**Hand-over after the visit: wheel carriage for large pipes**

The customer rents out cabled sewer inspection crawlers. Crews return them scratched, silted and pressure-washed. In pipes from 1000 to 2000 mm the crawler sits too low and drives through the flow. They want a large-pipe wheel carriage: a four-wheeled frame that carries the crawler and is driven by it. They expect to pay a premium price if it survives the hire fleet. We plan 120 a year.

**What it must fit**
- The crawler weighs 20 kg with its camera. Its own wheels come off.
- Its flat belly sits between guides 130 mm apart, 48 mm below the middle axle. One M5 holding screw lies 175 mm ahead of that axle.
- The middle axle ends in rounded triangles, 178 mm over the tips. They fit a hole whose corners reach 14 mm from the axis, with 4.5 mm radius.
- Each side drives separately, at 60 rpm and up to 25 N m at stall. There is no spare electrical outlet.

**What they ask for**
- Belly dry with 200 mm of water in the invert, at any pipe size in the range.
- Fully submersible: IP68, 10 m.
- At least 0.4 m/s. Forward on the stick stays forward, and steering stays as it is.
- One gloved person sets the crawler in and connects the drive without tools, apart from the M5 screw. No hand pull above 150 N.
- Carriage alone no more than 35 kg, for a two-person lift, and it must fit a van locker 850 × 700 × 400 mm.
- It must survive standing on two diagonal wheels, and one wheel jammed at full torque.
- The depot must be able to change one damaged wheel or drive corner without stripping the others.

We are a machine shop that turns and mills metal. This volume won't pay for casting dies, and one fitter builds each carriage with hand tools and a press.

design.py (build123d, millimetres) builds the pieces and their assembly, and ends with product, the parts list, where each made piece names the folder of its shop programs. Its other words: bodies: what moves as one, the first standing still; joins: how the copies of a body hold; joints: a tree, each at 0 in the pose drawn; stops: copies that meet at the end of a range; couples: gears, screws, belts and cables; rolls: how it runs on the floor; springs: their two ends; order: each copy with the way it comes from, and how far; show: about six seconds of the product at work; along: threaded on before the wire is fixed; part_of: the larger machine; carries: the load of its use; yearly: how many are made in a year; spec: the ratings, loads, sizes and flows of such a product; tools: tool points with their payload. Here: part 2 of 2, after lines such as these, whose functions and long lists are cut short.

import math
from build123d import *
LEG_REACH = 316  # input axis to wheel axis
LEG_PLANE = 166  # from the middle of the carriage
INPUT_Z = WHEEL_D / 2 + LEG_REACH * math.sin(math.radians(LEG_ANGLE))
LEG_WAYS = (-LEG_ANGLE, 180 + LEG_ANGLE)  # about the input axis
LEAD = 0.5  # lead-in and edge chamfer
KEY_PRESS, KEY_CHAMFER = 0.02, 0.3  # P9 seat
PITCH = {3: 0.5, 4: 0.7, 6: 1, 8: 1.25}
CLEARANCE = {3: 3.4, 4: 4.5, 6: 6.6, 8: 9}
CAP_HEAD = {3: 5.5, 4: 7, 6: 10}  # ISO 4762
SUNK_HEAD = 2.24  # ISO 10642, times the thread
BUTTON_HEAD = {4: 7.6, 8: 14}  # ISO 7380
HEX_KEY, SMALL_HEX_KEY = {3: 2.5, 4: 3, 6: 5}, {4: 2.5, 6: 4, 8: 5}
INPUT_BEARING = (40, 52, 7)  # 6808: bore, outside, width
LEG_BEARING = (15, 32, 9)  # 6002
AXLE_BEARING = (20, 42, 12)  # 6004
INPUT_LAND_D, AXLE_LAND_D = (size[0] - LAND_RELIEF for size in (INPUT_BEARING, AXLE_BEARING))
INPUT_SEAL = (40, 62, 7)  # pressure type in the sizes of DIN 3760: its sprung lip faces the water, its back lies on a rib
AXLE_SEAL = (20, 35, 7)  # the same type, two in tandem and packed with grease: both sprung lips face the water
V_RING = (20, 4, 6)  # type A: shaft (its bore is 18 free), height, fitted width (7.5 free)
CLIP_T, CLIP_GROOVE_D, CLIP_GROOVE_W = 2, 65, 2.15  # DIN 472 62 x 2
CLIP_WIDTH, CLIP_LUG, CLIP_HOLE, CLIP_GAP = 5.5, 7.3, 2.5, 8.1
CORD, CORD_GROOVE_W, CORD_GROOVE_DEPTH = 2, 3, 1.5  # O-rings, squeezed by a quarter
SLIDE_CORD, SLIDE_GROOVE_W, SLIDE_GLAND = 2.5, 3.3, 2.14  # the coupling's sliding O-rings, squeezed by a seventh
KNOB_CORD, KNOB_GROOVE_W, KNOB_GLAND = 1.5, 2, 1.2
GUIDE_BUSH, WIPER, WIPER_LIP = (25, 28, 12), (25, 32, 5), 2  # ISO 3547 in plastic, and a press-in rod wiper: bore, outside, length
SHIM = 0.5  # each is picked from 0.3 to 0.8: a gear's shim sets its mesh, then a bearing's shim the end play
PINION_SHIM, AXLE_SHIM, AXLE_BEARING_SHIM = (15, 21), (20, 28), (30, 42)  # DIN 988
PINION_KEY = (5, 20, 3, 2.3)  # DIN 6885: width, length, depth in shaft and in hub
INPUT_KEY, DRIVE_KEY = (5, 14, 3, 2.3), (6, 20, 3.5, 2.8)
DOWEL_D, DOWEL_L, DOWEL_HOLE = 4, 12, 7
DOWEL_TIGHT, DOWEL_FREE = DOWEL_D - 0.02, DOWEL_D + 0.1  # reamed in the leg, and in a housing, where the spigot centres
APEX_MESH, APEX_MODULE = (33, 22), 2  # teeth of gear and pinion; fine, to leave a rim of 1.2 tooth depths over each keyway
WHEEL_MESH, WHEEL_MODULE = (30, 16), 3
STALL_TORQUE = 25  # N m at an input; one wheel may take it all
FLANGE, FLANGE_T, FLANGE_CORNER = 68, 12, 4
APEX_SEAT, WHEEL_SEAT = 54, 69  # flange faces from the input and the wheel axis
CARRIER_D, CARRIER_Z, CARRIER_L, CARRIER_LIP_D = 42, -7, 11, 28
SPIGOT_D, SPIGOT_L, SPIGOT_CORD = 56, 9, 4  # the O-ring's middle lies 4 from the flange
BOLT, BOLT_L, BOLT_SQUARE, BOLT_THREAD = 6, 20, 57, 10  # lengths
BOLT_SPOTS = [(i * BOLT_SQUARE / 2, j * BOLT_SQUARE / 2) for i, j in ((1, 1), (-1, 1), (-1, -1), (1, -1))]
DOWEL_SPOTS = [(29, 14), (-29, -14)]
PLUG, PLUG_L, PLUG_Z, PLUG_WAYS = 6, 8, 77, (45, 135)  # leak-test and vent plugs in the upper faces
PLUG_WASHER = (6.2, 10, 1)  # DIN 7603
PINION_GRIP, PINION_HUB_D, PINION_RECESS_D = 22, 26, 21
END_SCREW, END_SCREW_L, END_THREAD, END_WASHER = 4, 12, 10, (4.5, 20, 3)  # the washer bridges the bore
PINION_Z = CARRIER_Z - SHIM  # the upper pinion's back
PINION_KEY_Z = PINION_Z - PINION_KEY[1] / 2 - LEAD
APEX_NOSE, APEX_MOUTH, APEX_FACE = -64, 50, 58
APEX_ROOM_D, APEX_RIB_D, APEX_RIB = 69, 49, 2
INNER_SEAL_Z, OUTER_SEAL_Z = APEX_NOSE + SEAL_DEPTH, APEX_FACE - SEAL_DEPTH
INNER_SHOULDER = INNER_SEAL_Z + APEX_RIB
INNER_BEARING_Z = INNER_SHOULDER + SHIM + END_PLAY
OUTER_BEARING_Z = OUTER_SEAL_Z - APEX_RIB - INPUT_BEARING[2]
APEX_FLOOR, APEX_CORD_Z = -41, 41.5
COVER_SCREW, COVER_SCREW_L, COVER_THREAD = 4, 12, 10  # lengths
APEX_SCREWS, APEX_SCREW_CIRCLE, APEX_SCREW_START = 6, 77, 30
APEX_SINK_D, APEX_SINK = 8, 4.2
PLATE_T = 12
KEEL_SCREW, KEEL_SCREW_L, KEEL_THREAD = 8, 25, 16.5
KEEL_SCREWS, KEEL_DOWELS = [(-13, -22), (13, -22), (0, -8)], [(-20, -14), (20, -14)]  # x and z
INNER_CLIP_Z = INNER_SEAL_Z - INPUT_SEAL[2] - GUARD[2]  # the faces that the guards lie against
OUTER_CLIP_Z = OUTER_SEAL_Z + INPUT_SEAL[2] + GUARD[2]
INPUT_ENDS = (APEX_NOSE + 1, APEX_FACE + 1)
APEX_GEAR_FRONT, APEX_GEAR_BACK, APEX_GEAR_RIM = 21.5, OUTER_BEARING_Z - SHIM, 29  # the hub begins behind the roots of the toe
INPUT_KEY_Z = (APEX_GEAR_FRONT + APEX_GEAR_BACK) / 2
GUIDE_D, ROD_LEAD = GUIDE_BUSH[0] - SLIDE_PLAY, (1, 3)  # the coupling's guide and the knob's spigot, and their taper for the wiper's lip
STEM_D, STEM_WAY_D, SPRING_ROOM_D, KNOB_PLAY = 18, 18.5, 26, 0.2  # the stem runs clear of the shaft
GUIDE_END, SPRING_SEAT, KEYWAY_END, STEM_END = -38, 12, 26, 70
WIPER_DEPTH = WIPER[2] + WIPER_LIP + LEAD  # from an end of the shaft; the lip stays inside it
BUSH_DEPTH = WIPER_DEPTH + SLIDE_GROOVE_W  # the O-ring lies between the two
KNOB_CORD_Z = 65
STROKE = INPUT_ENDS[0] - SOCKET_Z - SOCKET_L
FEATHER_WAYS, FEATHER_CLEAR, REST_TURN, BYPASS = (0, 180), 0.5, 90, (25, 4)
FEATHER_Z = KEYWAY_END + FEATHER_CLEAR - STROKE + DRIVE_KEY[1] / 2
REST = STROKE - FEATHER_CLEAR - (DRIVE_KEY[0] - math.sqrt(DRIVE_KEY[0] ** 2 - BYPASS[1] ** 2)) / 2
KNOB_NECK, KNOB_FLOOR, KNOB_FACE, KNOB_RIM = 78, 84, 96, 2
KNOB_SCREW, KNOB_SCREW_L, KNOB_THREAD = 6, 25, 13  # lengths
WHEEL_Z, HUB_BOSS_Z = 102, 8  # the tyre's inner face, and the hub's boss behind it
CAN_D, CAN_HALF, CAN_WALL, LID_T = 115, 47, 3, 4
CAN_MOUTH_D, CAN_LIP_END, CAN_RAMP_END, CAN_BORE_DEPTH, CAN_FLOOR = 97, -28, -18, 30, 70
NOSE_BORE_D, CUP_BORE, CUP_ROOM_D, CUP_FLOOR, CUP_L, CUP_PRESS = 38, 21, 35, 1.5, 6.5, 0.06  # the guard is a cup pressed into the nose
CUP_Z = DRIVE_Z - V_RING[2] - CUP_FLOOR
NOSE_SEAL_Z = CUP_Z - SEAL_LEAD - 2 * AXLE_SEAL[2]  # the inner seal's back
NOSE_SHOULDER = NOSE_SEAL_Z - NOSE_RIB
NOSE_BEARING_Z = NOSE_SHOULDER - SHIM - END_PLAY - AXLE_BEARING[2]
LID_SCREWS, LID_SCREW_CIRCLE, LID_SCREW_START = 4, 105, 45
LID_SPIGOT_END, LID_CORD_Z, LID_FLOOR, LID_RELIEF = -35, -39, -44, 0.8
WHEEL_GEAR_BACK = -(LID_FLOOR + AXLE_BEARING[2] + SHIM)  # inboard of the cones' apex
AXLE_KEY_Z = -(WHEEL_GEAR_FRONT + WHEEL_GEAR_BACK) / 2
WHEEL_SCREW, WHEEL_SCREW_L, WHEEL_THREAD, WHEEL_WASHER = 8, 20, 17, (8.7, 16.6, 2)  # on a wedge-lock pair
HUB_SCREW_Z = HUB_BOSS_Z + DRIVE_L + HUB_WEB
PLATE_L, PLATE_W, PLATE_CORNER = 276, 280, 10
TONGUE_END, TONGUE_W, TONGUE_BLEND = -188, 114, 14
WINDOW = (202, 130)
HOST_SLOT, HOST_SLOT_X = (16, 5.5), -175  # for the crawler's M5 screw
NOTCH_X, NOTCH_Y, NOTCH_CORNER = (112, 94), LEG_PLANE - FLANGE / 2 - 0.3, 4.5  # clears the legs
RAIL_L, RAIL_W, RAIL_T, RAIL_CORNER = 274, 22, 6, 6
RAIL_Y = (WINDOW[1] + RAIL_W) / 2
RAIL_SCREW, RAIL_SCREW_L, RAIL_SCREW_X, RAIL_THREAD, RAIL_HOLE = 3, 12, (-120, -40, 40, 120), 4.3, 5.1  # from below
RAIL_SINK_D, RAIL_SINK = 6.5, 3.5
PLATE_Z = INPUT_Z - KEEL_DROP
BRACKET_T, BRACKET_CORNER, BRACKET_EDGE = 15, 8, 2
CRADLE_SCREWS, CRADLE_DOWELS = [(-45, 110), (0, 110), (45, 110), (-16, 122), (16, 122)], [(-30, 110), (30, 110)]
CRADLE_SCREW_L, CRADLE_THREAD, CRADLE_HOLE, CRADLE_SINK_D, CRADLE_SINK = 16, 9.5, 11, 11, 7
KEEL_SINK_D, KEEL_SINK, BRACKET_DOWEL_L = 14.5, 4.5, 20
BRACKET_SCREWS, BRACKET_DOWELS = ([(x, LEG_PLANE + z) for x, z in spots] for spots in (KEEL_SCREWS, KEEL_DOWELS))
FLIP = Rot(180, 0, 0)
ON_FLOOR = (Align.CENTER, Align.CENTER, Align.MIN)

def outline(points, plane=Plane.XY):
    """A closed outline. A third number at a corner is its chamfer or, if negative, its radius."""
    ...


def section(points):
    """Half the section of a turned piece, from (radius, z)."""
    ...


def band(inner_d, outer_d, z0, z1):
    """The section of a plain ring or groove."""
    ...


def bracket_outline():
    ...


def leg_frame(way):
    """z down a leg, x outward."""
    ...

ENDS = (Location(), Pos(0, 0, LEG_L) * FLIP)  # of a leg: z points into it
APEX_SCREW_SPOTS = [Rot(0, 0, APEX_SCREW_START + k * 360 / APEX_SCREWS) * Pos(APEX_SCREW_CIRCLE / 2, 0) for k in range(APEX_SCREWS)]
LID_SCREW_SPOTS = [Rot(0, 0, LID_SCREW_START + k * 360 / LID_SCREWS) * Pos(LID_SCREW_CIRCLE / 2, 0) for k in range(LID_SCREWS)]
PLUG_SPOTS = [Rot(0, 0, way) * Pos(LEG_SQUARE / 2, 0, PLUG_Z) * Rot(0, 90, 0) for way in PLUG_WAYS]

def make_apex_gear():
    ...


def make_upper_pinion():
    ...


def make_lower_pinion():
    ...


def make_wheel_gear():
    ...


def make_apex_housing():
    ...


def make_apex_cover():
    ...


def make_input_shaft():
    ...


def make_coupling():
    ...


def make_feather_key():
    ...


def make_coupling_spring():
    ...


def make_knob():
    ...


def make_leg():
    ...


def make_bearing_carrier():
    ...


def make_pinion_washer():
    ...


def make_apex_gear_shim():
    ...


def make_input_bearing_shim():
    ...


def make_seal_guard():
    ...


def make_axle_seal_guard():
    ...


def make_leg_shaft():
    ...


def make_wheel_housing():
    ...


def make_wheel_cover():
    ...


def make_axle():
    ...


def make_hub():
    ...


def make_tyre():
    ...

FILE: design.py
def plate_outline():
    """Corners of the cradle, counter-clockwise from the tongue."""
    wing = [(PLATE_L / 2, PLATE_W / 2, -PLATE_CORNER), (NOTCH_X[0], PLATE_W / 2), (NOTCH_X[1], NOTCH_Y, -NOTCH_CORNER)]
    half = [*wing, *[(-p[0], *p[1:]) for p in wing[::-1]], (-PLATE_L / 2, TONGUE_W / 2, -TONGUE_BLEND), (TONGUE_END, TONGUE_W / 2, -PLATE_CORNER)]
    return [(p[0], -p[1], *p[2:]) for p in half[::-1]] + half


WING_SCREWS, WING_DOWELS = ([(side * x, side * y) for side in (-1, 1) for x, y in spots] for spots in (CRADLE_SCREWS, CRADLE_DOWELS))
RAIL_HOLES = [(x, side * RAIL_Y) for side in (-1, 1) for x in RAIL_SCREW_X]


def make_cradle_plate():
    with BuildPart() as plate:
        with BuildSketch():
            add(outline(plate_outline()))
            RectangleRounded(*WINDOW, PLATE_CORNER, mode=Mode.SUBTRACT)
            with Locations((HOST_SLOT_X, 0)):
                SlotOverall(*HOST_SLOT, mode=Mode.SUBTRACT)
        extrude(amount=PLATE_T)
        with Locations(*WING_SCREWS):
            Cylinder(BOLT / 2, CRADLE_THREAD, align=ON_FLOOR, mode=Mode.SUBTRACT)
            Cylinder((BOLT - PITCH[BOLT]) / 2, CRADLE_HOLE, align=ON_FLOOR, mode=Mode.SUBTRACT)
        with Locations(*WING_DOWELS):
            Cylinder(DOWEL_FREE / 2, DOWEL_HOLE, align=ON_FLOOR, mode=Mode.SUBTRACT)
        with Locations(*[Pos(*p) * FLIP for p in RAIL_HOLES]):
            CounterBoreHole(CLEARANCE[RAIL_SCREW] / 2, RAIL_SINK_D / 2, RAIL_SINK)
    return plate.part


def make_cradle_bracket():
    with BuildPart() as bracket:
        extrude(bracket_outline(), BRACKET_T, dir=(0, 0, -1))
        chamfer(bracket.faces().sort_by(Axis.Z)[0].edges(), BRACKET_EDGE)
        for spots, d, sink_d, sink in ((CRADLE_SCREWS, BOLT, CRADLE_SINK_D, CRADLE_SINK), (BRACKET_SCREWS, KEEL_SCREW, KEEL_SINK_D, KEEL_SINK)):
            with Locations(*[Pos(*p, -BRACKET_T) * FLIP for p in spots]):
                CounterBoreHole(CLEARANCE[d] / 2, sink_d / 2, sink)
        with Locations(*CRADLE_DOWELS, *BRACKET_DOWELS):
            Hole(DOWEL_TIGHT / 2)
    return bracket.part


def make_guide_rail():
    with BuildPart() as rail:
        with BuildSketch():
            RectangleRounded(RAIL_L, RAIL_W, RAIL_CORNER)
        extrude(amount=RAIL_T)
        chamfer(rail.faces().sort_by(Axis.Z)[-1].edges(), LEAD)
        with Locations(*[(x, 0) for x in RAIL_SCREW_X]):
            Cylinder(RAIL_SCREW / 2, RAIL_THREAD, align=ON_FLOOR, mode=Mode.SUBTRACT)
            Cylinder((RAIL_SCREW - PITCH[RAIL_SCREW]) / 2, RAIL_HOLE, align=ON_FLOOR, mode=Mode.SUBTRACT)
    return rail.part


# ---- Bought pieces
def make_ring(bore, outside, thickness):
    """A washer or shim."""
    with BuildPart() as ring:
        revolve(band(bore, outside, 0, thickness), Axis.Z)
    return ring.part


def make_bush(bore, outside, length):
    """It is pressed in toward +z."""
    with BuildPart() as bush:
        revolve(section([(bore / 2, 0), (outside / 2, 0), (outside / 2, length, LEAD), (bore / 2, length, 0.3)]), Axis.Z)
    return bush.part


def ball_track(bore, outside, width, play=0):
    """The section of the balls, which tie one ring to the other."""
    with BuildSketch(Plane.XZ) as sketch:
        with Locations(((bore + outside) / 4, width / 2)):
            Circle(0.15 * (outside - bore) + play)
    return sketch.sketch


def make_inner_ring(bore, outside, width):
    with BuildPart() as ring:
        land = bore / 2 + 0.16 * (outside - bore)
        revolve(section([(bore / 2, 0, 0.3), (land, 0), (land, width), (bore / 2, width, 0.3)]), Axis.Z)
        revolve(ball_track(bore, outside, width, 0.1), Axis.Z, mode=Mode.SUBTRACT)
    return ring.part


def make_outer_ring(bore, outside, width):
    """With the balls and both seals, which lie 0.3 under its faces."""
    gap, land = bore / 2 + 0.16 * (outside - bore) + 0.25, outside / 2 - 0.1 * (outside - bore)
    with BuildPart() as ring:
        revolve(section([(gap, 0.3), (land, 0.3), (land, 0), (outside / 2, 0, 0.3), (outside / 2, width, 0.3), (land, width),
                         (land, width - 0.3), (gap, width - 0.3)]), Axis.Z)
        revolve(ball_track(bore, outside, width), Axis.Z)
    return ring.part


def make_lip_seal(shaft, outside, width):
    """Pressure type AS-P as it sits on its land: its back on z = 0, the short, thick sprung lip toward +z."""
    r, h = shaft / 2, (outside - shaft) / 2
    case = [(0.93, 0), (1, 0.1), (1, 0.9), (0.93, 1), (0.76, 1), (0.72, 0.95), (0.72, 0.28)]
    lips = [(0.42, 0.28), (0.42, 0.6), (0.32, 0.75), (0.2, 0.75), (0, 0.55), (0.12, 0.28), (0.12, 0.18), (0, 0.1), (0, 0.04), (0.22, 0)]
    with BuildPart() as seal:
        revolve(section([(r + a * h, b * width) for a, b in case] + [(r + a * width, b * width) for a, b in lips]), Axis.Z)
    return seal.part


def make_v_ring(shaft, height, width):
    """Type A, its back at z = width; drawn 0.4 into the shaft that stretches it, and its lip 0.4 into the face at z = 0."""
    shape = [(-0.1, 0.22), (0.9, -0.07), (1.05, -0.07), (1.05, 0.08), (0.3, 0.42), (1, 0.55), (1, 1), (-0.1, 1)]
    with BuildPart() as ring:
        revolve(section([(shaft / 2 + a * height, b * width) for a, b in shape]), Axis.Z)
    return ring.part


def make_wiper(rod, outside, width):
    """As it sits on its rod: its back on z = 0, the lip toward +z."""
    r, tip = rod / 2, width + WIPER_LIP
    with BuildPart() as wiper:
        revolve(section([(r + 0.4, 0), (outside / 2, 0, 0.3), (outside / 2, width), (r + 2, width), (r + 0.7, tip), (r, tip), (r, tip - 0.5), (r + 0.4, width)]), Axis.Z)
    return wiper.part


def make_o_ring(bore, cord):
    with BuildPart() as ring:
        Torus((bore + cord) / 2, cord / 2)
    return ring.part


def make_circlip():
    """As it sits in its groove, the gap toward -y."""
    outer = CLIP_GROOVE_D / 2
    reach, across = outer - CLIP_LUG + CLIP_HOLE, CLIP_GAP / 2 + CLIP_HOLE
    turn = math.asin(across / reach)
    with BuildPart() as clip:
        with BuildSketch():
            Circle(outer + CLIP_WIDTH)
            with Locations((0, -0.2 * CLIP_WIDTH)):
                Circle(outer - 0.8 * CLIP_WIDTH, mode=Mode.SUBTRACT)
            with Locations(Rot(0, 0, math.degrees(turn)) * Pos(-CLIP_GAP / 4, -outer)):
                Rectangle(2 * CLIP_HOLE + CLIP_GAP / 2, 2 * CLIP_LUG)
            mirror(about=Plane.YZ)
            Circle(outer, mode=Mode.INTERSECT)
            Rectangle(CLIP_GAP, 2 * outer, align=(Align.CENTER, Align.MAX), mode=Mode.SUBTRACT)
            fillet(vertices(), 0.2 * CLIP_WIDTH)
            with Locations(*[(side * across, -reach * math.cos(turn)) for side in (-1, 1)]):
                Circle(CLIP_HOLE / 2, mode=Mode.SUBTRACT)
        extrude(amount=CLIP_T)
    return clip.part


def make_key(key):
    with BuildPart() as part:
        with BuildSketch():
            SlotOverall(key[1], key[0])
        extrude(amount=key[0])
        chamfer(part.edges().group_by(Axis.Z)[0] + part.edges().group_by(Axis.Z)[-1], KEY_CHAMFER)
    return part.part


def make_dowel(length):
    with BuildPart() as dowel:
        Cylinder(DOWEL_D / 2, length, align=ON_FLOOR)
        chamfer(dowel.edges().filter_by(GeomType.CIRCLE), 0.4)
    return dowel.part


def socket_screw(d, length, head, key, key_depth):
    """head: its corners from the shank to the top."""
    with BuildPart() as screw:
        revolve(section([(0, -length), (d / 2, -length, 0.1 * d), *head, (0, head[-1][1])]), Axis.Z)
        with BuildSketch(Plane.XY.offset(head[-1][1])):
            RegularPolygon(key / 2, 6, major_radius=False)
        extrude(amount=-key_depth, mode=Mode.SUBTRACT)
    return screw.part


def make_cap_screw(d, length):
    return socket_screw(d, length, [(d / 2, 0), (CAP_HEAD[d] / 2, 0), (CAP_HEAD[d] / 2, d, 0.09 * d)], HEX_KEY[d], 0.55 * d)


def make_sunk_screw(d, length):
    return socket_screw(d, length, [(d / 2, (1 - SUNK_HEAD) * d / 2), (SUNK_HEAD * d / 2, 0)], SMALL_HEX_KEY[d], 0.44 * d)


def make_button_screw(d, length):
    r, h = BUTTON_HEAD[d] / 2, 0.55 * d
    return socket_screw(d, length, [(d / 2, 0), (r, 0), (r, 0.15 * h), (0.8 * r, 0.6 * h), (0.45 * r, h)], SMALL_HEX_KEY[d], 0.33 * d)


# ---- Places. Forward is -x; a side's frame has y up and z outward.
SIDES = {"left": Location(Plane((0, -LEG_PLANE, INPUT_Z), x_dir=(1, 0, 0), z_dir=(0, -1, 0))),
         "right": Location(Plane((0, LEG_PLANE, INPUT_Z), x_dir=(-1, 0, 0), z_dir=(0, 1, 0)))}
INPUT_TURN = 67
INNER_CLIP_TURN, OUTER_CLIP_TURN = 330, 275
# side, way, and the teeth of the upper pinion and of the wheel gear that are in mesh
CORNERS = {"left rear": ("left", LEG_WAYS[0], 2, 5), "left front": ("left", LEG_WAYS[1], 3, 2),
           "right front": ("right", LEG_WAYS[0], 8, 1), "right rear": ("right", LEG_WAYS[1], 8, 7)}
APEX_RATIO, WHEEL_RATIO = APEX_MESH[0] / APEX_MESH[1], WHEEL_MESH[1] / WHEEL_MESH[0]


def corner_places(side, way, pinion_tooth, gear_tooth):
    """Leg, leg shaft, wheel housing and axle, with all teeth in mesh."""
    shaft_turn = (pinion_tooth + 0.5) * 360 / APEX_MESH[1] - (INPUT_TURN - way) * APEX_RATIO
    axle_turn = (gear_tooth + 0.5) * 360 / WHEEL_MESH[0] - shaft_turn * WHEEL_RATIO
    top = SIDES[side] * leg_frame(way) * Pos(0, 0, APEX_SEAT)
    can = SIDES[side] * Rot(0, 0, way) * Pos(LEG_REACH, 0) * Rot(0, 0, 180)
    return top * Rot(0, 0, 180 if way == LEG_WAYS[0] else 0), top * Rot(0, 0, shaft_turn), can, can * Rot(0, 0, axle_turn)


def up(z):
    return Pos(0, 0, z)


def on_key_seat(key, d, z):
    return Pos(d / 2 - key[2], 0, z) * Rot(0, 90, 0)


APEXES = list(SIDES.values())
INPUTS = [apex * Rot(0, 0, INPUT_TURN) for apex in APEXES]
LEGS, SHAFTS, CANS, AXLES = zip(*[corner_places(*corner) for corner in CORNERS.values()])
LEG_ENDS = [leg * end for leg in LEGS for end in ENDS]
SHAFT_ENDS = [shaft * end for shaft in SHAFTS for end in ENDS]
GLANDS = [at * end for at in INPUTS for end in (up(INPUT_ENDS[0]), up(INPUT_ENDS[1]) * FLIP)]  # z points into the shaft
INPUT_BEARING_Z = (INNER_BEARING_Z, OUTER_BEARING_Z)
AXLE_BEARING_Z = (LID_FLOOR, NOSE_BEARING_Z)
WASHER_Z = PINION_Z - PINION_GRIP
BRACKETS = [up(PLATE_Z) * Rot(0, 0, turn) for turn in (180, 0)]
O_RINGS = {"Apex O-ring": (APEX_ROOM_D - 2 * CORD_GROOVE_DEPTH, CORD), "Leg O-ring": (SPIGOT_D - 2 * CORD_GROOVE_DEPTH, CORD),
           "Wheel cover O-ring": (CAN_MOUTH_D - 2 * CORD_GROOVE_DEPTH, CORD), "Coupling O-ring": (24.5, SLIDE_CORD), "Knob O-ring": (15.5, KNOB_CORD)}

if __name__ == "__main__":
    plate, rail, bracket = make_cradle_plate(), make_guide_rail(), make_cradle_bracket()
    apex_housing, apex_cover, input_shaft, apex_gear = make_apex_housing(), make_apex_cover(), make_input_shaft(), make_apex_gear()
    coupling, spring, knob, feather_key = make_coupling(), make_coupling_spring(), make_knob(), make_feather_key()
    bush, wiper = make_bush(*GUIDE_BUSH), make_wiper(GUIDE_D, *WIPER[1:])
    axle_guard, v_ring = make_axle_seal_guard(), make_v_ring(AXLE_LAND_D, *V_RING[1:])
    leg, leg_shaft, upper_pinion, lower_pinion = make_leg(), make_leg_shaft(), make_upper_pinion(), make_lower_pinion()
    wheel_housing, wheel_cover, axle, wheel_gear = make_wheel_housing(), make_wheel_cover(), make_axle(), make_wheel_gear()
    carrier, hub, tyre = make_bearing_carrier(), make_hub(), make_tyre()
    input_outer, leg_outer, axle_outer = (make_outer_ring(*size) for size in (INPUT_BEARING, LEG_BEARING, AXLE_BEARING))
    input_inner, leg_inner, axle_inner = (make_inner_ring(*size) for size in (INPUT_BEARING, LEG_BEARING, AXLE_BEARING))
    input_seal, axle_seal = make_lip_seal(INPUT_LAND_D, *INPUT_SEAL[1:]), make_lip_seal(AXLE_LAND_D, *AXLE_SEAL[1:])
    guard, circlip, dowel, bracket_dowel = make_seal_guard(), make_circlip(), make_dowel(DOWEL_L), make_dowel(BRACKET_DOWEL_L)
    apex_o_ring, leg_o_ring, lid_o_ring, coupling_o_ring, knob_o_ring = (make_o_ring(*size) for size in O_RINGS.values())
    input_key, pinion_key, drive_key = (make_key(key) for key in (INPUT_KEY, PINION_KEY, DRIVE_KEY))

    input_shim, input_bearing_shim, end_washer = make_apex_gear_shim(), make_input_bearing_shim(), make_pinion_washer()
    pinion_shim, axle_shim, axle_bearing_shim = (make_ring(*size, SHIM) for size in (PINION_SHIM, AXLE_SHIM, AXLE_BEARING_SHIM))
    wheel_washer, plug_washer = (make_ring(*size) for size in (WHEEL_WASHER, PLUG_WASHER))
    bolt, plug, cradle_screw = make_cap_screw(BOLT, BOLT_L), make_cap_screw(PLUG, PLUG_L), make_cap_screw(BOLT, CRADLE_SCREW_L)
    apex_screw, rail_screw = make_cap_screw(COVER_SCREW, COVER_SCREW_L), make_cap_screw(RAIL_SCREW, RAIL_SCREW_L)
    lid_screw, knob_screw = make_sunk_screw(COVER_SCREW, COVER_SCREW_L), make_sunk_screw(KNOB_SCREW, KNOB_SCREW_L)
    end_screw, wheel_screw = make_button_screw(END_SCREW, END_SCREW_L), make_button_screw(WHEEL_SCREW, WHEEL_SCREW_L)
    keel_screw = make_button_screw(KEEL_SCREW, KEEL_SCREW_L)
    assembly = Compound(children=[
        up(PLATE_Z) * plate,  # Cradle plate-1
        *[Pos(0, side * RAIL_Y, PLATE_Z + PLATE_T) * rail for side in (-1, 1)],  # Guide rail
        *[Pos(*p, PLATE_Z + RAIL_SINK) * FLIP * rail_screw for p in RAIL_HOLES],  # Rail screw
        *[at * bracket for at in BRACKETS],  # Cradle bracket
        *[at * Pos(*p, CRADLE_SINK - BRACKET_T) * FLIP * cradle_screw for at in BRACKETS for p in CRADLE_SCREWS],  # Cradle screw
        *[at * Pos(*p, KEEL_SINK - BRACKET_T) * FLIP * keel_screw for at in BRACKETS for p in BRACKET_SCREWS],  # Keel screw
        *[at * Pos(*p, DOWEL_L / 2 - BRACKET_DOWEL_L) * bracket_dowel for at in BRACKETS for p in CRADLE_DOWELS + BRACKET_DOWELS],  # Bracket dowel
        *[at * apex_housing for at in APEXES],  # Apex housing
        *[at * apex_cover for at in APEXES],  # Apex cover
        *[at * up(APEX_CORD_Z) * apex_o_ring for at in APEXES],  # Apex O-ring
        *[at * up(APEX_FACE - APEX_SINK) * p * apex_screw for at in APEXES for p in APEX_SCREW_SPOTS],  # Apex cover screw
        *[at * up(z) * input_outer for at in APEXES for z in INPUT_BEARING_Z],  # Input bearing outer ring
        *[at * up(z) * input_inner for at in INPUTS for z in INPUT_BEARING_Z],  # Input bearing inner ring
        *[at * up(INNER_SHOULDER) * input_bearing_shim for at in APEXES],  # Input bearing shim
        *[at * p * input_seal for at in APEXES for p in (up(INNER_SEAL_Z) * FLIP, up(OUTER_SEAL_Z))],  # Input seal
        *[at * p * guard for at in APEXES for p in (up(INNER_CLIP_Z), up(OUTER_CLIP_Z) * FLIP)],  # Seal guard
        *[at * p * circlip for at in APEXES for p in (up(INNER_CLIP_Z - CLIP_T) * Rot(0, 0, INNER_CLIP_TURN), up(OUTER_CLIP_Z) * Rot(0, 0, OUTER_CLIP_TURN))],  # Circlip
        *[at * input_shaft for at in INPUTS],  # Input shaft
        *[at * apex_gear for at in INPUTS],  # Apex gear
        *[at * on_key_seat(INPUT_KEY, INPUT_BEARING[0], INPUT_KEY_Z) * input_key for at in INPUTS],  # Apex gear key
        *[at * up(APEX_GEAR_BACK) * input_shim for at in INPUTS],  # Apex gear shim
        *[at * coupling for at in INPUTS],  # Coupling
        *[at * up(GUIDE_END) * spring for at in INPUTS],  # Coupling spring
        *[at * up(BUSH_DEPTH) * bush for at in GLANDS],  # Coupling bush
        *[at * up(WIPER_DEPTH + SLIDE_GROOVE_W / 2) * coupling_o_ring for at in GLANDS],  # Coupling O-ring
        *[at * up(WIPER_DEPTH) * FLIP * wiper for at in GLANDS],  # Coupling wiper
        *[at * Rot(0, 0, way) * on_key_seat(DRIVE_KEY, STEM_D, FEATHER_Z) * feather_key for at in INPUTS for way in FEATHER_WAYS],  # Feather key
        *[at * up(KNOB_CORD_Z) * knob_o_ring for at in INPUTS],  # Knob O-ring
        *[at * knob for at in INPUTS],  # Knob
        *[at * up(KNOB_FLOOR) * knob_screw for at in INPUTS],  # Knob screw
        *[at * leg for at in LEGS],  # Leg
        *[at * up(-SPIGOT_CORD) * leg_o_ring for at in LEG_ENDS],  # Leg O-ring
        *[at * Pos(*p, -DOWEL_L / 2) * dowel for at in LEG_ENDS for p in DOWEL_SPOTS],  # Dowel
        *[at * Pos(*p, FLANGE_T) * bolt for at in LEG_ENDS for p in BOLT_SPOTS],  # Flange screw
        *[at * p * plug_washer for at in LEGS for p in PLUG_SPOTS],  # Plug washer
        *[at * p * up(PLUG_WASHER[2]) * plug for at in LEGS for p in PLUG_SPOTS],  # Plug screw
        *[at * carrier for at in LEG_ENDS],  # Bearing carrier
        *[at * up(CARRIER_Z) * leg_outer for at in LEG_ENDS],  # Leg bearing outer ring
        *[at * up(CARRIER_Z) * leg_inner for at in SHAFT_ENDS],  # Leg bearing inner ring
        *[at * leg_shaft for at in SHAFTS],  # Leg shaft
        *[at * up(-APEX_SEAT) * upper_pinion for at in SHAFTS],  # Upper pinion
        *[at * ENDS[1] * up(-WHEEL_SEAT) * lower_pinion for at in SHAFTS],  # Lower pinion
        *[at * on_key_seat(PINION_KEY, LEG_BEARING[0], PINION_KEY_Z) * pinion_key for at in SHAFT_ENDS],  # Pinion key
        *[at * up(PINION_Z) * pinion_shim for at in SHAFT_ENDS],  # Pinion shim
        *[at * up(WASHER_Z) * FLIP * end_washer for at in SHAFT_ENDS],  # Pinion washer
        *[at * up(WASHER_Z - END_WASHER[2]) * FLIP * end_screw for at in SHAFT_ENDS],  # Pinion screw
        *[at * wheel_housing for at in CANS],  # Wheel housing
        *[at * wheel_cover for at in CANS],  # Wheel cover
        *[at * up(LID_CORD_Z) * lid_o_ring for at in CANS],  # Wheel cover O-ring
        *[at * up(-CAN_HALF) * p * FLIP * lid_screw for at in CANS for p in LID_SCREW_SPOTS],  # Wheel cover screw
        *[at * up(z) * axle_outer for at in CANS for z in AXLE_BEARING_Z],  # Axle bearing outer ring
        *[at * up(z) * axle_inner for at in AXLES for z in AXLE_BEARING_Z],  # Axle bearing inner ring
        *[at * up(NOSE_SHOULDER - SHIM) * axle_bearing_shim for at in CANS],  # Axle bearing shim
        *[at * up(NOSE_SEAL_Z + k * AXLE_SEAL[2]) * axle_seal for at in CANS for k in range(2)],  # Axle seal
        *[at * up(CUP_Z) * axle_guard for at in CANS],  # Axle seal guard
        *[at * up(CUP_Z + CUP_FLOOR) * v_ring for at in AXLES],  # Axle V-ring
        *[at * axle for at in AXLES],  # Axle
        *[at * FLIP * wheel_gear for at in AXLES],  # Wheel gear
        *[at * on_key_seat(DRIVE_KEY, AXLE_BEARING[0], AXLE_KEY_Z) * drive_key for at in AXLES],  # Wheel gear key
        *[at * up(-WHEEL_GEAR_BACK - SHIM) * axle_shim for at in AXLES],  # Wheel gear shim
        *[at * up(WHEEL_Z) * hub for at in AXLES],  # Hub
        *[at * up(WHEEL_Z) * tyre for at in AXLES],  # Tyre
        *[at * up(WHEEL_Z + HUB_SCREW_Z) * wheel_washer for at in AXLES],  # Wheel washer
        *[at * up(WHEEL_Z + HUB_SCREW_Z + WHEEL_WASHER[2]) * wheel_screw for at in AXLES],  # Wheel screw
    ])


# ---- Product
def point(place):
    return [round(v, 3) for v in place.position]


def along(place, sign=1, axis=(0, 0, 1)):
    return [round(sign * v, 6) for v in (place * Pos(*axis)).position - place.position]


def copies(name, unit, each=1):
    """The copies of a piece in one side, corner or leg end."""
    return [f"{name}-{unit * each + k + 1}" for k in range(each)]


def put(names, way=None, travel=0):
    return {"put": names, "from": way, "travel": travel} if way else {"put": names}


def bearing(name, number):
    return [f"{name} bearing outer ring-{number}", f"{name} bearing inner ring-{number}"]


def other_way(mesh):
    return {"follows": mesh["drive"], "drive": mesh["follows"], "ratio": 1 / mesh["ratio"], "between": mesh["between"][::-1]}


def made(name, material, finish):
    return {name: {"folder": name.lower().replace(" ", "_"), "material": material, "finish": finish}}


def bought(names, what, material, finish, grams=None):
    return {name: {"bought": what, "material": material, "finish": finish, **({"grams": grams} if grams else {})} for name in names}


def screws(names, what, finish="stainless steel"):
    return bought(names, what, "stainless steel 304", finish)


ALLOY, GEAR_STEEL, BLACK = "aluminium 6061-T6", "case-hardening steel 16MnCr5", "#1d1e20 anodised aluminium"
WET_STEEL = "stainless steel 316"  # what stands in sewage; the seals' lands are hard-chromed
pieces = {
    **made("Cradle plate", ALLOY, BLACK), **made("Guide rail", ALLOY, BLACK), **made("Cradle bracket", ALLOY, BLACK),
    **made("Apex housing", ALLOY, BLACK), **made("Apex cover", ALLOY, BLACK),
    **made("Input shaft", WET_STEEL, "stainless steel"), **made("Coupling", "stainless steel 304", "stainless steel"),
    **made("Coupling spring", "stainless steel 304", "stainless steel"), **made("Knob", ALLOY, BLACK),
    **made("Feather key", "phosphor bronze", "bronze"), **made("Axle seal guard", WET_STEEL, "stainless steel"),
    **made("Apex gear", GEAR_STEEL, "steel"), **made("Upper pinion", GEAR_STEEL, "steel"),
    **made("Lower pinion", GEAR_STEEL, "steel"), **made("Wheel gear", GEAR_STEEL, "steel"),
    **made("Leg", ALLOY, BLACK), **made("Bearing carrier", ALLOY, "aluminium"), **made("Leg shaft", "alloy steel 42CrMo4", "steel"),
    **made("Wheel housing", ALLOY, BLACK), **made("Wheel cover", ALLOY, BLACK),
    **made("Axle", WET_STEEL, "stainless steel"), **made("Hub", ALLOY, "#d6d7d3 anodised aluminium"),
    **made("Pinion washer", "alloy steel 42CrMo4", "steel"), **made("Apex gear shim", "stainless steel 304", "stainless steel"),
    **made("Input bearing shim", "stainless steel 304", "stainless steel"), **made("Seal guard", "phenolic laminate", "#4a3f3b plastic"),
    **made("Tyre", "rubber NR", "black rubber"),
    **bought(["Input bearing outer ring", "Input bearing inner ring"], "deep groove ball bearing 6808-2RS C3, 40 x 52 x 7", "bearing steel", "steel", 16),
    **bought(["Leg bearing outer ring", "Leg bearing inner ring"], "BEARING 6002", "bearing steel", "steel"),
    **bought(["Axle bearing outer ring", "Axle bearing inner ring"], "BEARING 6004", "bearing steel", "steel"),
    **bought(["Input seal"], "rotary shaft seal 40 x 62 x 7, pressure type AS-P for 5 bar, fkm, stainless spring", "rubber FKM", "#3d3432 rubber", 27),
    **bought(["Axle seal"], "rotary shaft seal 20 x 35 x 7, pressure type AS-P for 5 bar, nbr, stainless spring", "rubber NBR", "black rubber", 9),
    **bought(["Axle V-ring"], "V-ring seal V-20A, nbr", "rubber NBR", "black rubber", 1.5),
    **bought(["Coupling wiper"], "rod wiper seal 25 x 32 x 5/7, polyurethane in a stainless case", "TPU", "black rubber", 4),
    **bought(["Coupling bush"], "plain bush 25 x 28 x 12, plastic, for wet running", "acetal (POM)", "dark grey plastic", 2.1),
    "Circlip": {"bought": "bore circlip DIN 472 62 x 2, groove 65 x 2.15", "material": "stainless spring steel 301", "finish": "stainless steel",
                "grams": 12, "flexible": True},
    **{name: {"bought": f"ORING {bore:g}x{cord:g}", "material": "rubber NBR", "finish": "black rubber"} for name, (bore, cord) in O_RINGS.items()},
    **bought(["Apex gear key"], "parallel key DIN6885 A 5 x 5 x 14, steel C45", "steel C45", "steel", 2.5),
    **bought(["Pinion key"], "parallel key DIN6885 A 5 x 5 x 20, steel C45", "steel C45", "steel", 3.7),
    **bought(["Wheel gear key"], "parallel key DIN6885 A 6 x 6 x 20, steel C45", "steel C45", "steel", 5.3),
    **bought(["Pinion shim"], "shim ring 15 x 21 x 0.5, steel, DIN 988", "steel", "steel", 0.7),
    **bought(["Wheel gear shim"], "shim ring 20 x 28 x 0.5, steel, DIN 988", "steel", "steel", 1.2),
    **bought(["Axle bearing shim"], "shim ring 30 x 42 x 0.5, steel, DIN 988", "steel", "steel", 2.7),
    **bought(["Plug washer"], "flat sealing ring DIN 7603 6 x 10 x 1, aluminium, for M6", "aluminium", "aluminium", 0.13),
    **screws(["Dowel"], f"ISO2338 {DOWEL_D}x{DOWEL_L}"),
    **screws(["Flange screw"], f"ISO4762 M{BOLT}x{BOLT_L}"),
    **screws(["Bracket dowel"], f"ISO2338 {DOWEL_D}x{BRACKET_DOWEL_L}"),
    **screws(["Cradle screw"], f"ISO4762 M{BOLT}x{CRADLE_SCREW_L}"),
    **screws(["Keel screw"], f"ISO7380 M{KEEL_SCREW}x{KEEL_SCREW_L}"),
    **screws(["Plug screw"], f"ISO4762 M{PLUG}x{PLUG_L}"),
    **screws(["Apex cover screw"], f"ISO4762 M{COVER_SCREW}x{COVER_SCREW_L}"),
    **screws(["Rail screw"], f"ISO4762 M{RAIL_SCREW}x{RAIL_SCREW_L}"),
    **screws(["Wheel cover screw"], f"ISO10642 M{COVER_SCREW}x{COVER_SCREW_L}"),
    **screws(["Knob screw"], f"ISO10642 M{KNOB_SCREW}x{KNOB_SCREW_L}"),
    **screws(["Pinion screw"], f"ISO7380 M{END_SCREW}x{END_SCREW_L}"),
    **screws(["Wheel screw"], f"ISO7380 M{WHEEL_SCREW}x{WHEEL_SCREW_L}", "blackened stainless steel"),
    **bought(["Wheel washer"], "wedge-lock washer pair M8, 8.7 x 16.6 x 2, stainless A4", "stainless steel 316", "stainless steel", 2.2),
}
bodies, joints, couples, joins, stops, springs, order = {"frame": ["Cradle plate-1"]}, [], [], [], [], [], []

for s, (side, at) in enumerate(zip(SIDES, INPUTS)):
    n, out, inward, crown = s + 1, along(at), along(at, -1), along(at, axis=(1, 0, 0))
    drive, slide = f"{side} input", f"{side} coupling"
    glands = [[f"Coupling {name}-{k}" for name in ("bush", "O-ring", "wiper")] for k in (2 * n - 1, 2 * n)]
    feathers = copies("Feather key", s, 2)
    bodies[drive] = [f"{name}-{n}" for name in ("Input shaft", "Apex gear", "Apex gear key", "Apex gear shim", "Coupling spring")
                     ] + copies("Input bearing inner ring", s, 2) + glands[0] + glands[1]
    bodies[slide] = [f"{name}-{n}" for name in ("Coupling", "Knob O-ring", "Knob", "Knob screw")] + feathers
    joints += [{"name": drive, "type": "hinge", "on": "frame", "moves": drive, "at": point(at), "axis": [0, -1, 0]},
               {"name": slide, "type": "turn-slide", "on": drive, "moves": slide, "at": point(at), "axis": out, "range": {"slide": [0, STROKE]},
                "after": {f"{slide}.slide": STROKE}, "holds_by": [feathers[0], f"Input shaft-{n}"]}]
    stops += [{"joint": f"{slide}.slide", "at": 0, "between": [f"Knob-{n}", f"Input shaft-{n}"]},
              {"joint": f"{slide}.slide", "at": STROKE, "between": [f"Coupling-{n}", f"Input shaft-{n}"]}]
    springs += [{"copy": f"Coupling spring-{n}", "from": [slide, point(at * up(GUIDE_END))], "to": [drive, point(at * up(SPRING_SEAT))]}]
    for k, seat in ((2 * n - 1, f"Apex housing-{n}"), (2 * n, f"Apex cover-{n}")):
        joins += [[f"Input seal-{k}", seat, "press"], [f"Input bearing inner ring-{k}", f"Input shaft-{n}", "press"], [f"Feather key-{k}", f"Coupling-{n}", "press"],
                  [f"Coupling bush-{k}", f"Input shaft-{n}", "press"], [f"Coupling wiper-{k}", f"Input shaft-{n}", "press"]]
    joins += [[f"Apex gear key-{n}", f"Input shaft-{n}", "press"], *[[pin, f"Cradle bracket-{n}", "press"] for pin in copies("Bracket dowel", s, 4)]]
    order += [
        {"group": f"{side} input shaft", "steps": [
            put([f"Input shaft-{n}"]), *[put([copy], way, 25) for gland, way in zip(glands, (inward, out)) for copy in gland], put([f"Apex gear key-{n}"], crown, 10),
            put([f"Apex gear-{n}"], out, 45), put([f"Apex gear shim-{n}"], out, 25), put(bearing("Input", 2 * n), out, 25), put(bearing("Input", 2 * n - 1), inward, 25)]},
        {"group": f"{side} apex cover", "steps": [put([f"Apex cover-{n}"]), put([f"Apex O-ring-{n}"], inward, 10)]},
        {"group": f"{side} plunger", "steps": [put([f"Coupling-{n}"]), put([f"Coupling spring-{n}"], out, 115),  # held back for the keys, which keep it on
                                               put(feathers[:1], crown, 10), put(feathers[1:], along(at, -1, (1, 0, 0)), 10)]},
        {"group": f"{side} apex", "steps": [
            put([f"Apex housing-{n}"]), put([f"Input bearing shim-{n}"], out, 105), put([f"@{side} input shaft"], out, 120),
            put([f"@{side} apex cover"], out, 25), put(copies("Apex cover screw", s, APEX_SCREWS), out, 20),
            *[put([f"{name}-{k}"], way, 15) for k, way in ((2 * n - 1, inward), (2 * n, out)) for name in ("Input seal", "Seal guard", "Circlip")],
            put([f"@{side} plunger"], inward, 140), put([f"Knob O-ring-{n}"], out, 10), put([f"Knob-{n}"], out, 45), put([f"Knob screw-{n}"], out, 40)]}]

side_steps = {side: [put([f"@{side} apex"])] for side in SIDES}
for c, (corner, (side, *_)) in enumerate(CORNERS.items()):
    n, shaft, wheel = c + 1, f"{corner} shaft", f"{corner} wheel"
    down, upward, out, inward = along(LEGS[c]), along(LEGS[c], -1), along(CANS[c]), along(CANS[c], -1)
    nose_seals = [*copies("Axle seal", c, 2), f"Axle seal guard-{n}"]
    hand = -out[1]  # inputs and wheels count their turns about -y
    bodies[shaft] = [f"{name}-{n}" for name in ("Leg shaft", "Upper pinion", "Lower pinion")] + [
        copy for name in ("Leg bearing inner ring", "Pinion key", "Pinion shim", "Pinion washer", "Pinion screw") for copy in copies(name, c, 2)]
    bodies[wheel] = [f"{name}-{n}" for name in ("Axle", "Wheel gear", "Wheel gear key", "Wheel gear shim", "Axle V-ring", "Hub", "Tyre", "Wheel washer", "Wheel screw")
                     ] + copies("Axle bearing inner ring", c, 2)
    joints += [{"name": shaft, "type": "hinge", "on": "frame", "moves": shaft, "at": point(LEGS[c]), "axis": down},
               {"name": wheel, "type": "hinge", "on": "frame", "moves": wheel, "at": point(CANS[c]), "axis": [0, -1, 0]}]
    train = [{"follows": shaft, "drive": f"{side} input", "ratio": -hand * APEX_RATIO, "between": [f"Upper pinion-{n}", f"Apex gear-{c // 2 + 1}"]},
             {"follows": wheel, "drive": shaft, "ratio": -hand * WHEEL_RATIO, "between": [f"Wheel gear-{n}", f"Lower pinion-{n}"]}]
    couples += [other_way(mesh) for mesh in train[::-1]] if corner == "right front" else train
    joins += [[f"Tyre-{n}", f"Hub-{n}", "overmould"], [f"Wheel gear key-{n}", f"Axle-{n}", "press"],
              *[[copy, f"Wheel housing-{n}", "press"] for copy in nose_seals], [f"Axle V-ring-{n}", f"Axle-{n}", "press"],
              *[[dowel_copy, f"Leg-{n}", "press"] for dowel_copy in copies("Dowel", c, 4)]]
    leg_steps = [put([f"Leg-{n}"]), put([f"Bearing carrier-{2 * n - 1}"], upward, 15), put([f"Bearing carrier-{2 * n}"], down, 15),
                 put([f"@{shaft}"], upward, 235), put(bearing("Leg", 2 * n), down, 35)]
    for k, way, pinion in ((2 * n - 1, upward, f"Upper pinion-{n}"), (2 * n, down, f"Lower pinion-{n}")):
        joins += [[f"Bearing carrier-{k}", f"Leg-{n}", "press"], [f"Leg bearing inner ring-{k}", f"Leg shaft-{n}", "press"],
                  [f"Axle bearing inner ring-{k}", f"Axle-{n}", "press"], [f"Pinion key-{k}", f"Leg shaft-{n}", "press"]]
        leg_steps += [put([f"Leg O-ring-{k}"], way, 25), put(copies("Dowel", k - 1, 2), way, 35), put([f"Pinion shim-{k}"], way, 25),
                      {"put": [f"Pinion key-{k}"], "path": [along(SHAFTS[c], 5, (1, 0, 0)), [30 * v for v in way]]}, put([pinion], way, 25),
                      put([f"Pinion washer-{k}"], way, 15), put([f"Pinion screw-{k}"], way, 25)]
    for washer, screw, spot in zip(copies("Plug washer", c, 2), copies("Plug screw", c, 2), PLUG_SPOTS):
        leg_steps += [put([washer], along(LEGS[c] * spot), 10), put([screw], along(LEGS[c] * spot), 15)]
    order += [
        {"group": shaft, "steps": [put([f"Leg shaft-{n}"]), put(bearing("Leg", 2 * n - 1), upward, 35)]},
        {"group": f"{corner} leg", "steps": leg_steps},
        {"group": f"{corner} axle", "steps": [put([f"Axle-{n}"]), put([f"Wheel gear key-{n}"], along(AXLES[c], axis=(1, 0, 0)), 10),
                                              put([f"Wheel gear-{n}"], inward, 40), put([f"Wheel gear shim-{n}"], inward, 15),
                                              put(bearing("Axle", 2 * n - 1), inward, 15), put(bearing("Axle", 2 * n), out, 65)]},
        {"group": f"{corner} cover", "steps": [put([f"Wheel cover-{n}"]), put([f"Wheel cover O-ring-{n}"], out, 10)]},
        {"group": f"{corner} gearbox", "steps": [put([f"Wheel housing-{n}"]), put([f"Axle bearing shim-{n}"], inward, 140), put([f"@{corner} axle"], inward, 185),
                                                 put([f"@{corner} cover"], inward, 15), put(copies("Wheel cover screw", c, LID_SCREWS), inward, 15),
                                                 *[put([copy], out, 50) for copy in (*nose_seals, f"Axle V-ring-{n}")]]},  # over a fitting sleeve
        {"group": wheel, "steps": [put([f"Hub-{n}"]), put([f"Tyre-{n}"], out, 50)]}]  # the tyre is moulded on, not slid on
    for end, unit in ((2 * c, "leg"), (2 * c + 1, "gearbox")):
        side_steps[side].append(put([f"@{corner} {unit}"], down, 45))
        for screw, spot in zip(copies("Flange screw", end, len(BOLT_SPOTS)), BOLT_SPOTS):
            side_steps[side].append({"put": [screw], "path": [along(LEG_ENDS[end], BOLT_L + 5), along(LEG_ENDS[end], 2, (*spot, 0))]})

# All screws but plugs and wheel screws are also set with medium threadlocker
order += [{"group": f"{side} frame", "steps": steps} for side, steps in side_steps.items()]
BELOW = [0, 0, -1]
order += [put(["Cradle plate-1"]), put(copies("Guide rail", 0, 2), [0, 0, 1], 10), put(copies("Rail screw", 0, len(RAIL_HOLES)), BELOW, 20)]
for s, (side, at) in enumerate(SIDES.items()):
    pins = copies("Bracket dowel", s, 4)
    order += [put([f"Cradle bracket-{s + 1}"], BELOW, 10), put(pins[:2], BELOW, 25), put(copies("Cradle screw", s, len(CRADLE_SCREWS)), BELOW, 30),
              put([f"@{side} frame"], along(at), 80), put(pins[2:], BELOW, 25), put(copies("Keel screw", s, len(KEEL_SCREWS)), BELOW, 35)]
for c, corner in enumerate(CORNERS):
    order += [put([f"@{corner} wheel"], along(CANS[c]), 40), put([f"Wheel washer-{c + 1}"], along(CANS[c]), 25), put([f"Wheel screw-{c + 1}"], along(CANS[c]), 45)]

# The carriage is passive. Motors, brakes, cables and boards are the crawler's
product = {
    "name": "Large-pipe wheel carriage of a sewer inspection crawler",
    "yearly": 120,
    "part_of": "pipe inspection crawler robot",
    "pieces": pieces, "bodies": bodies, "joins": joins, "joints": joints, "couples": couples, "stops": stops, "springs": springs, "order": order,
    # All four wheels are driven, and the sides turn against each other to steer
    "rolls": {"along": [-1, 0, 0], "wheels": [[f"{corner} wheel", f"Tyre-{c + 1}"] for c, corner in enumerate(CORNERS)], "driven_by": "left front wheel"},
    "tools": [{"on": "Cradle plate-1", "at": [0, 0, PLATE_Z + PLATE_T], "payload_kg": 20}],
    "carries": [{"on": ["Cradle plate-1"], "newtons": 200}],
    "show": [*[{"move": {f"{side} coupling.{way}": to for side in SIDES}, "seconds": seconds} for way, to, seconds in (
                 ("slide", STROKE, 0.4), ("turn", REST_TURN, 0.4), ("slide", REST, 0.4), ("slide", STROKE, 0.2), ("turn", 0, 0.4), ("slide", 0, 0.3))],
             {"move": {"left input": 360}, "seconds": 2.2},
             {"move": {"left input": 0}, "seconds": 2}],
    # Every shaft has a sprung lip toward the water, and a frame is leak-tested by vacuum at a plug.
    # The lips are of the pressure type, so the carriage goes as deep as its crawler.
    "spec": {"grams": 24000, "size": [733, 630, 319], "ip": 68, "depth_m": 10,
             "loads": [{"joint": f"{side} input", "newton_metres": STALL_TORQUE} for side in SIDES]},
}
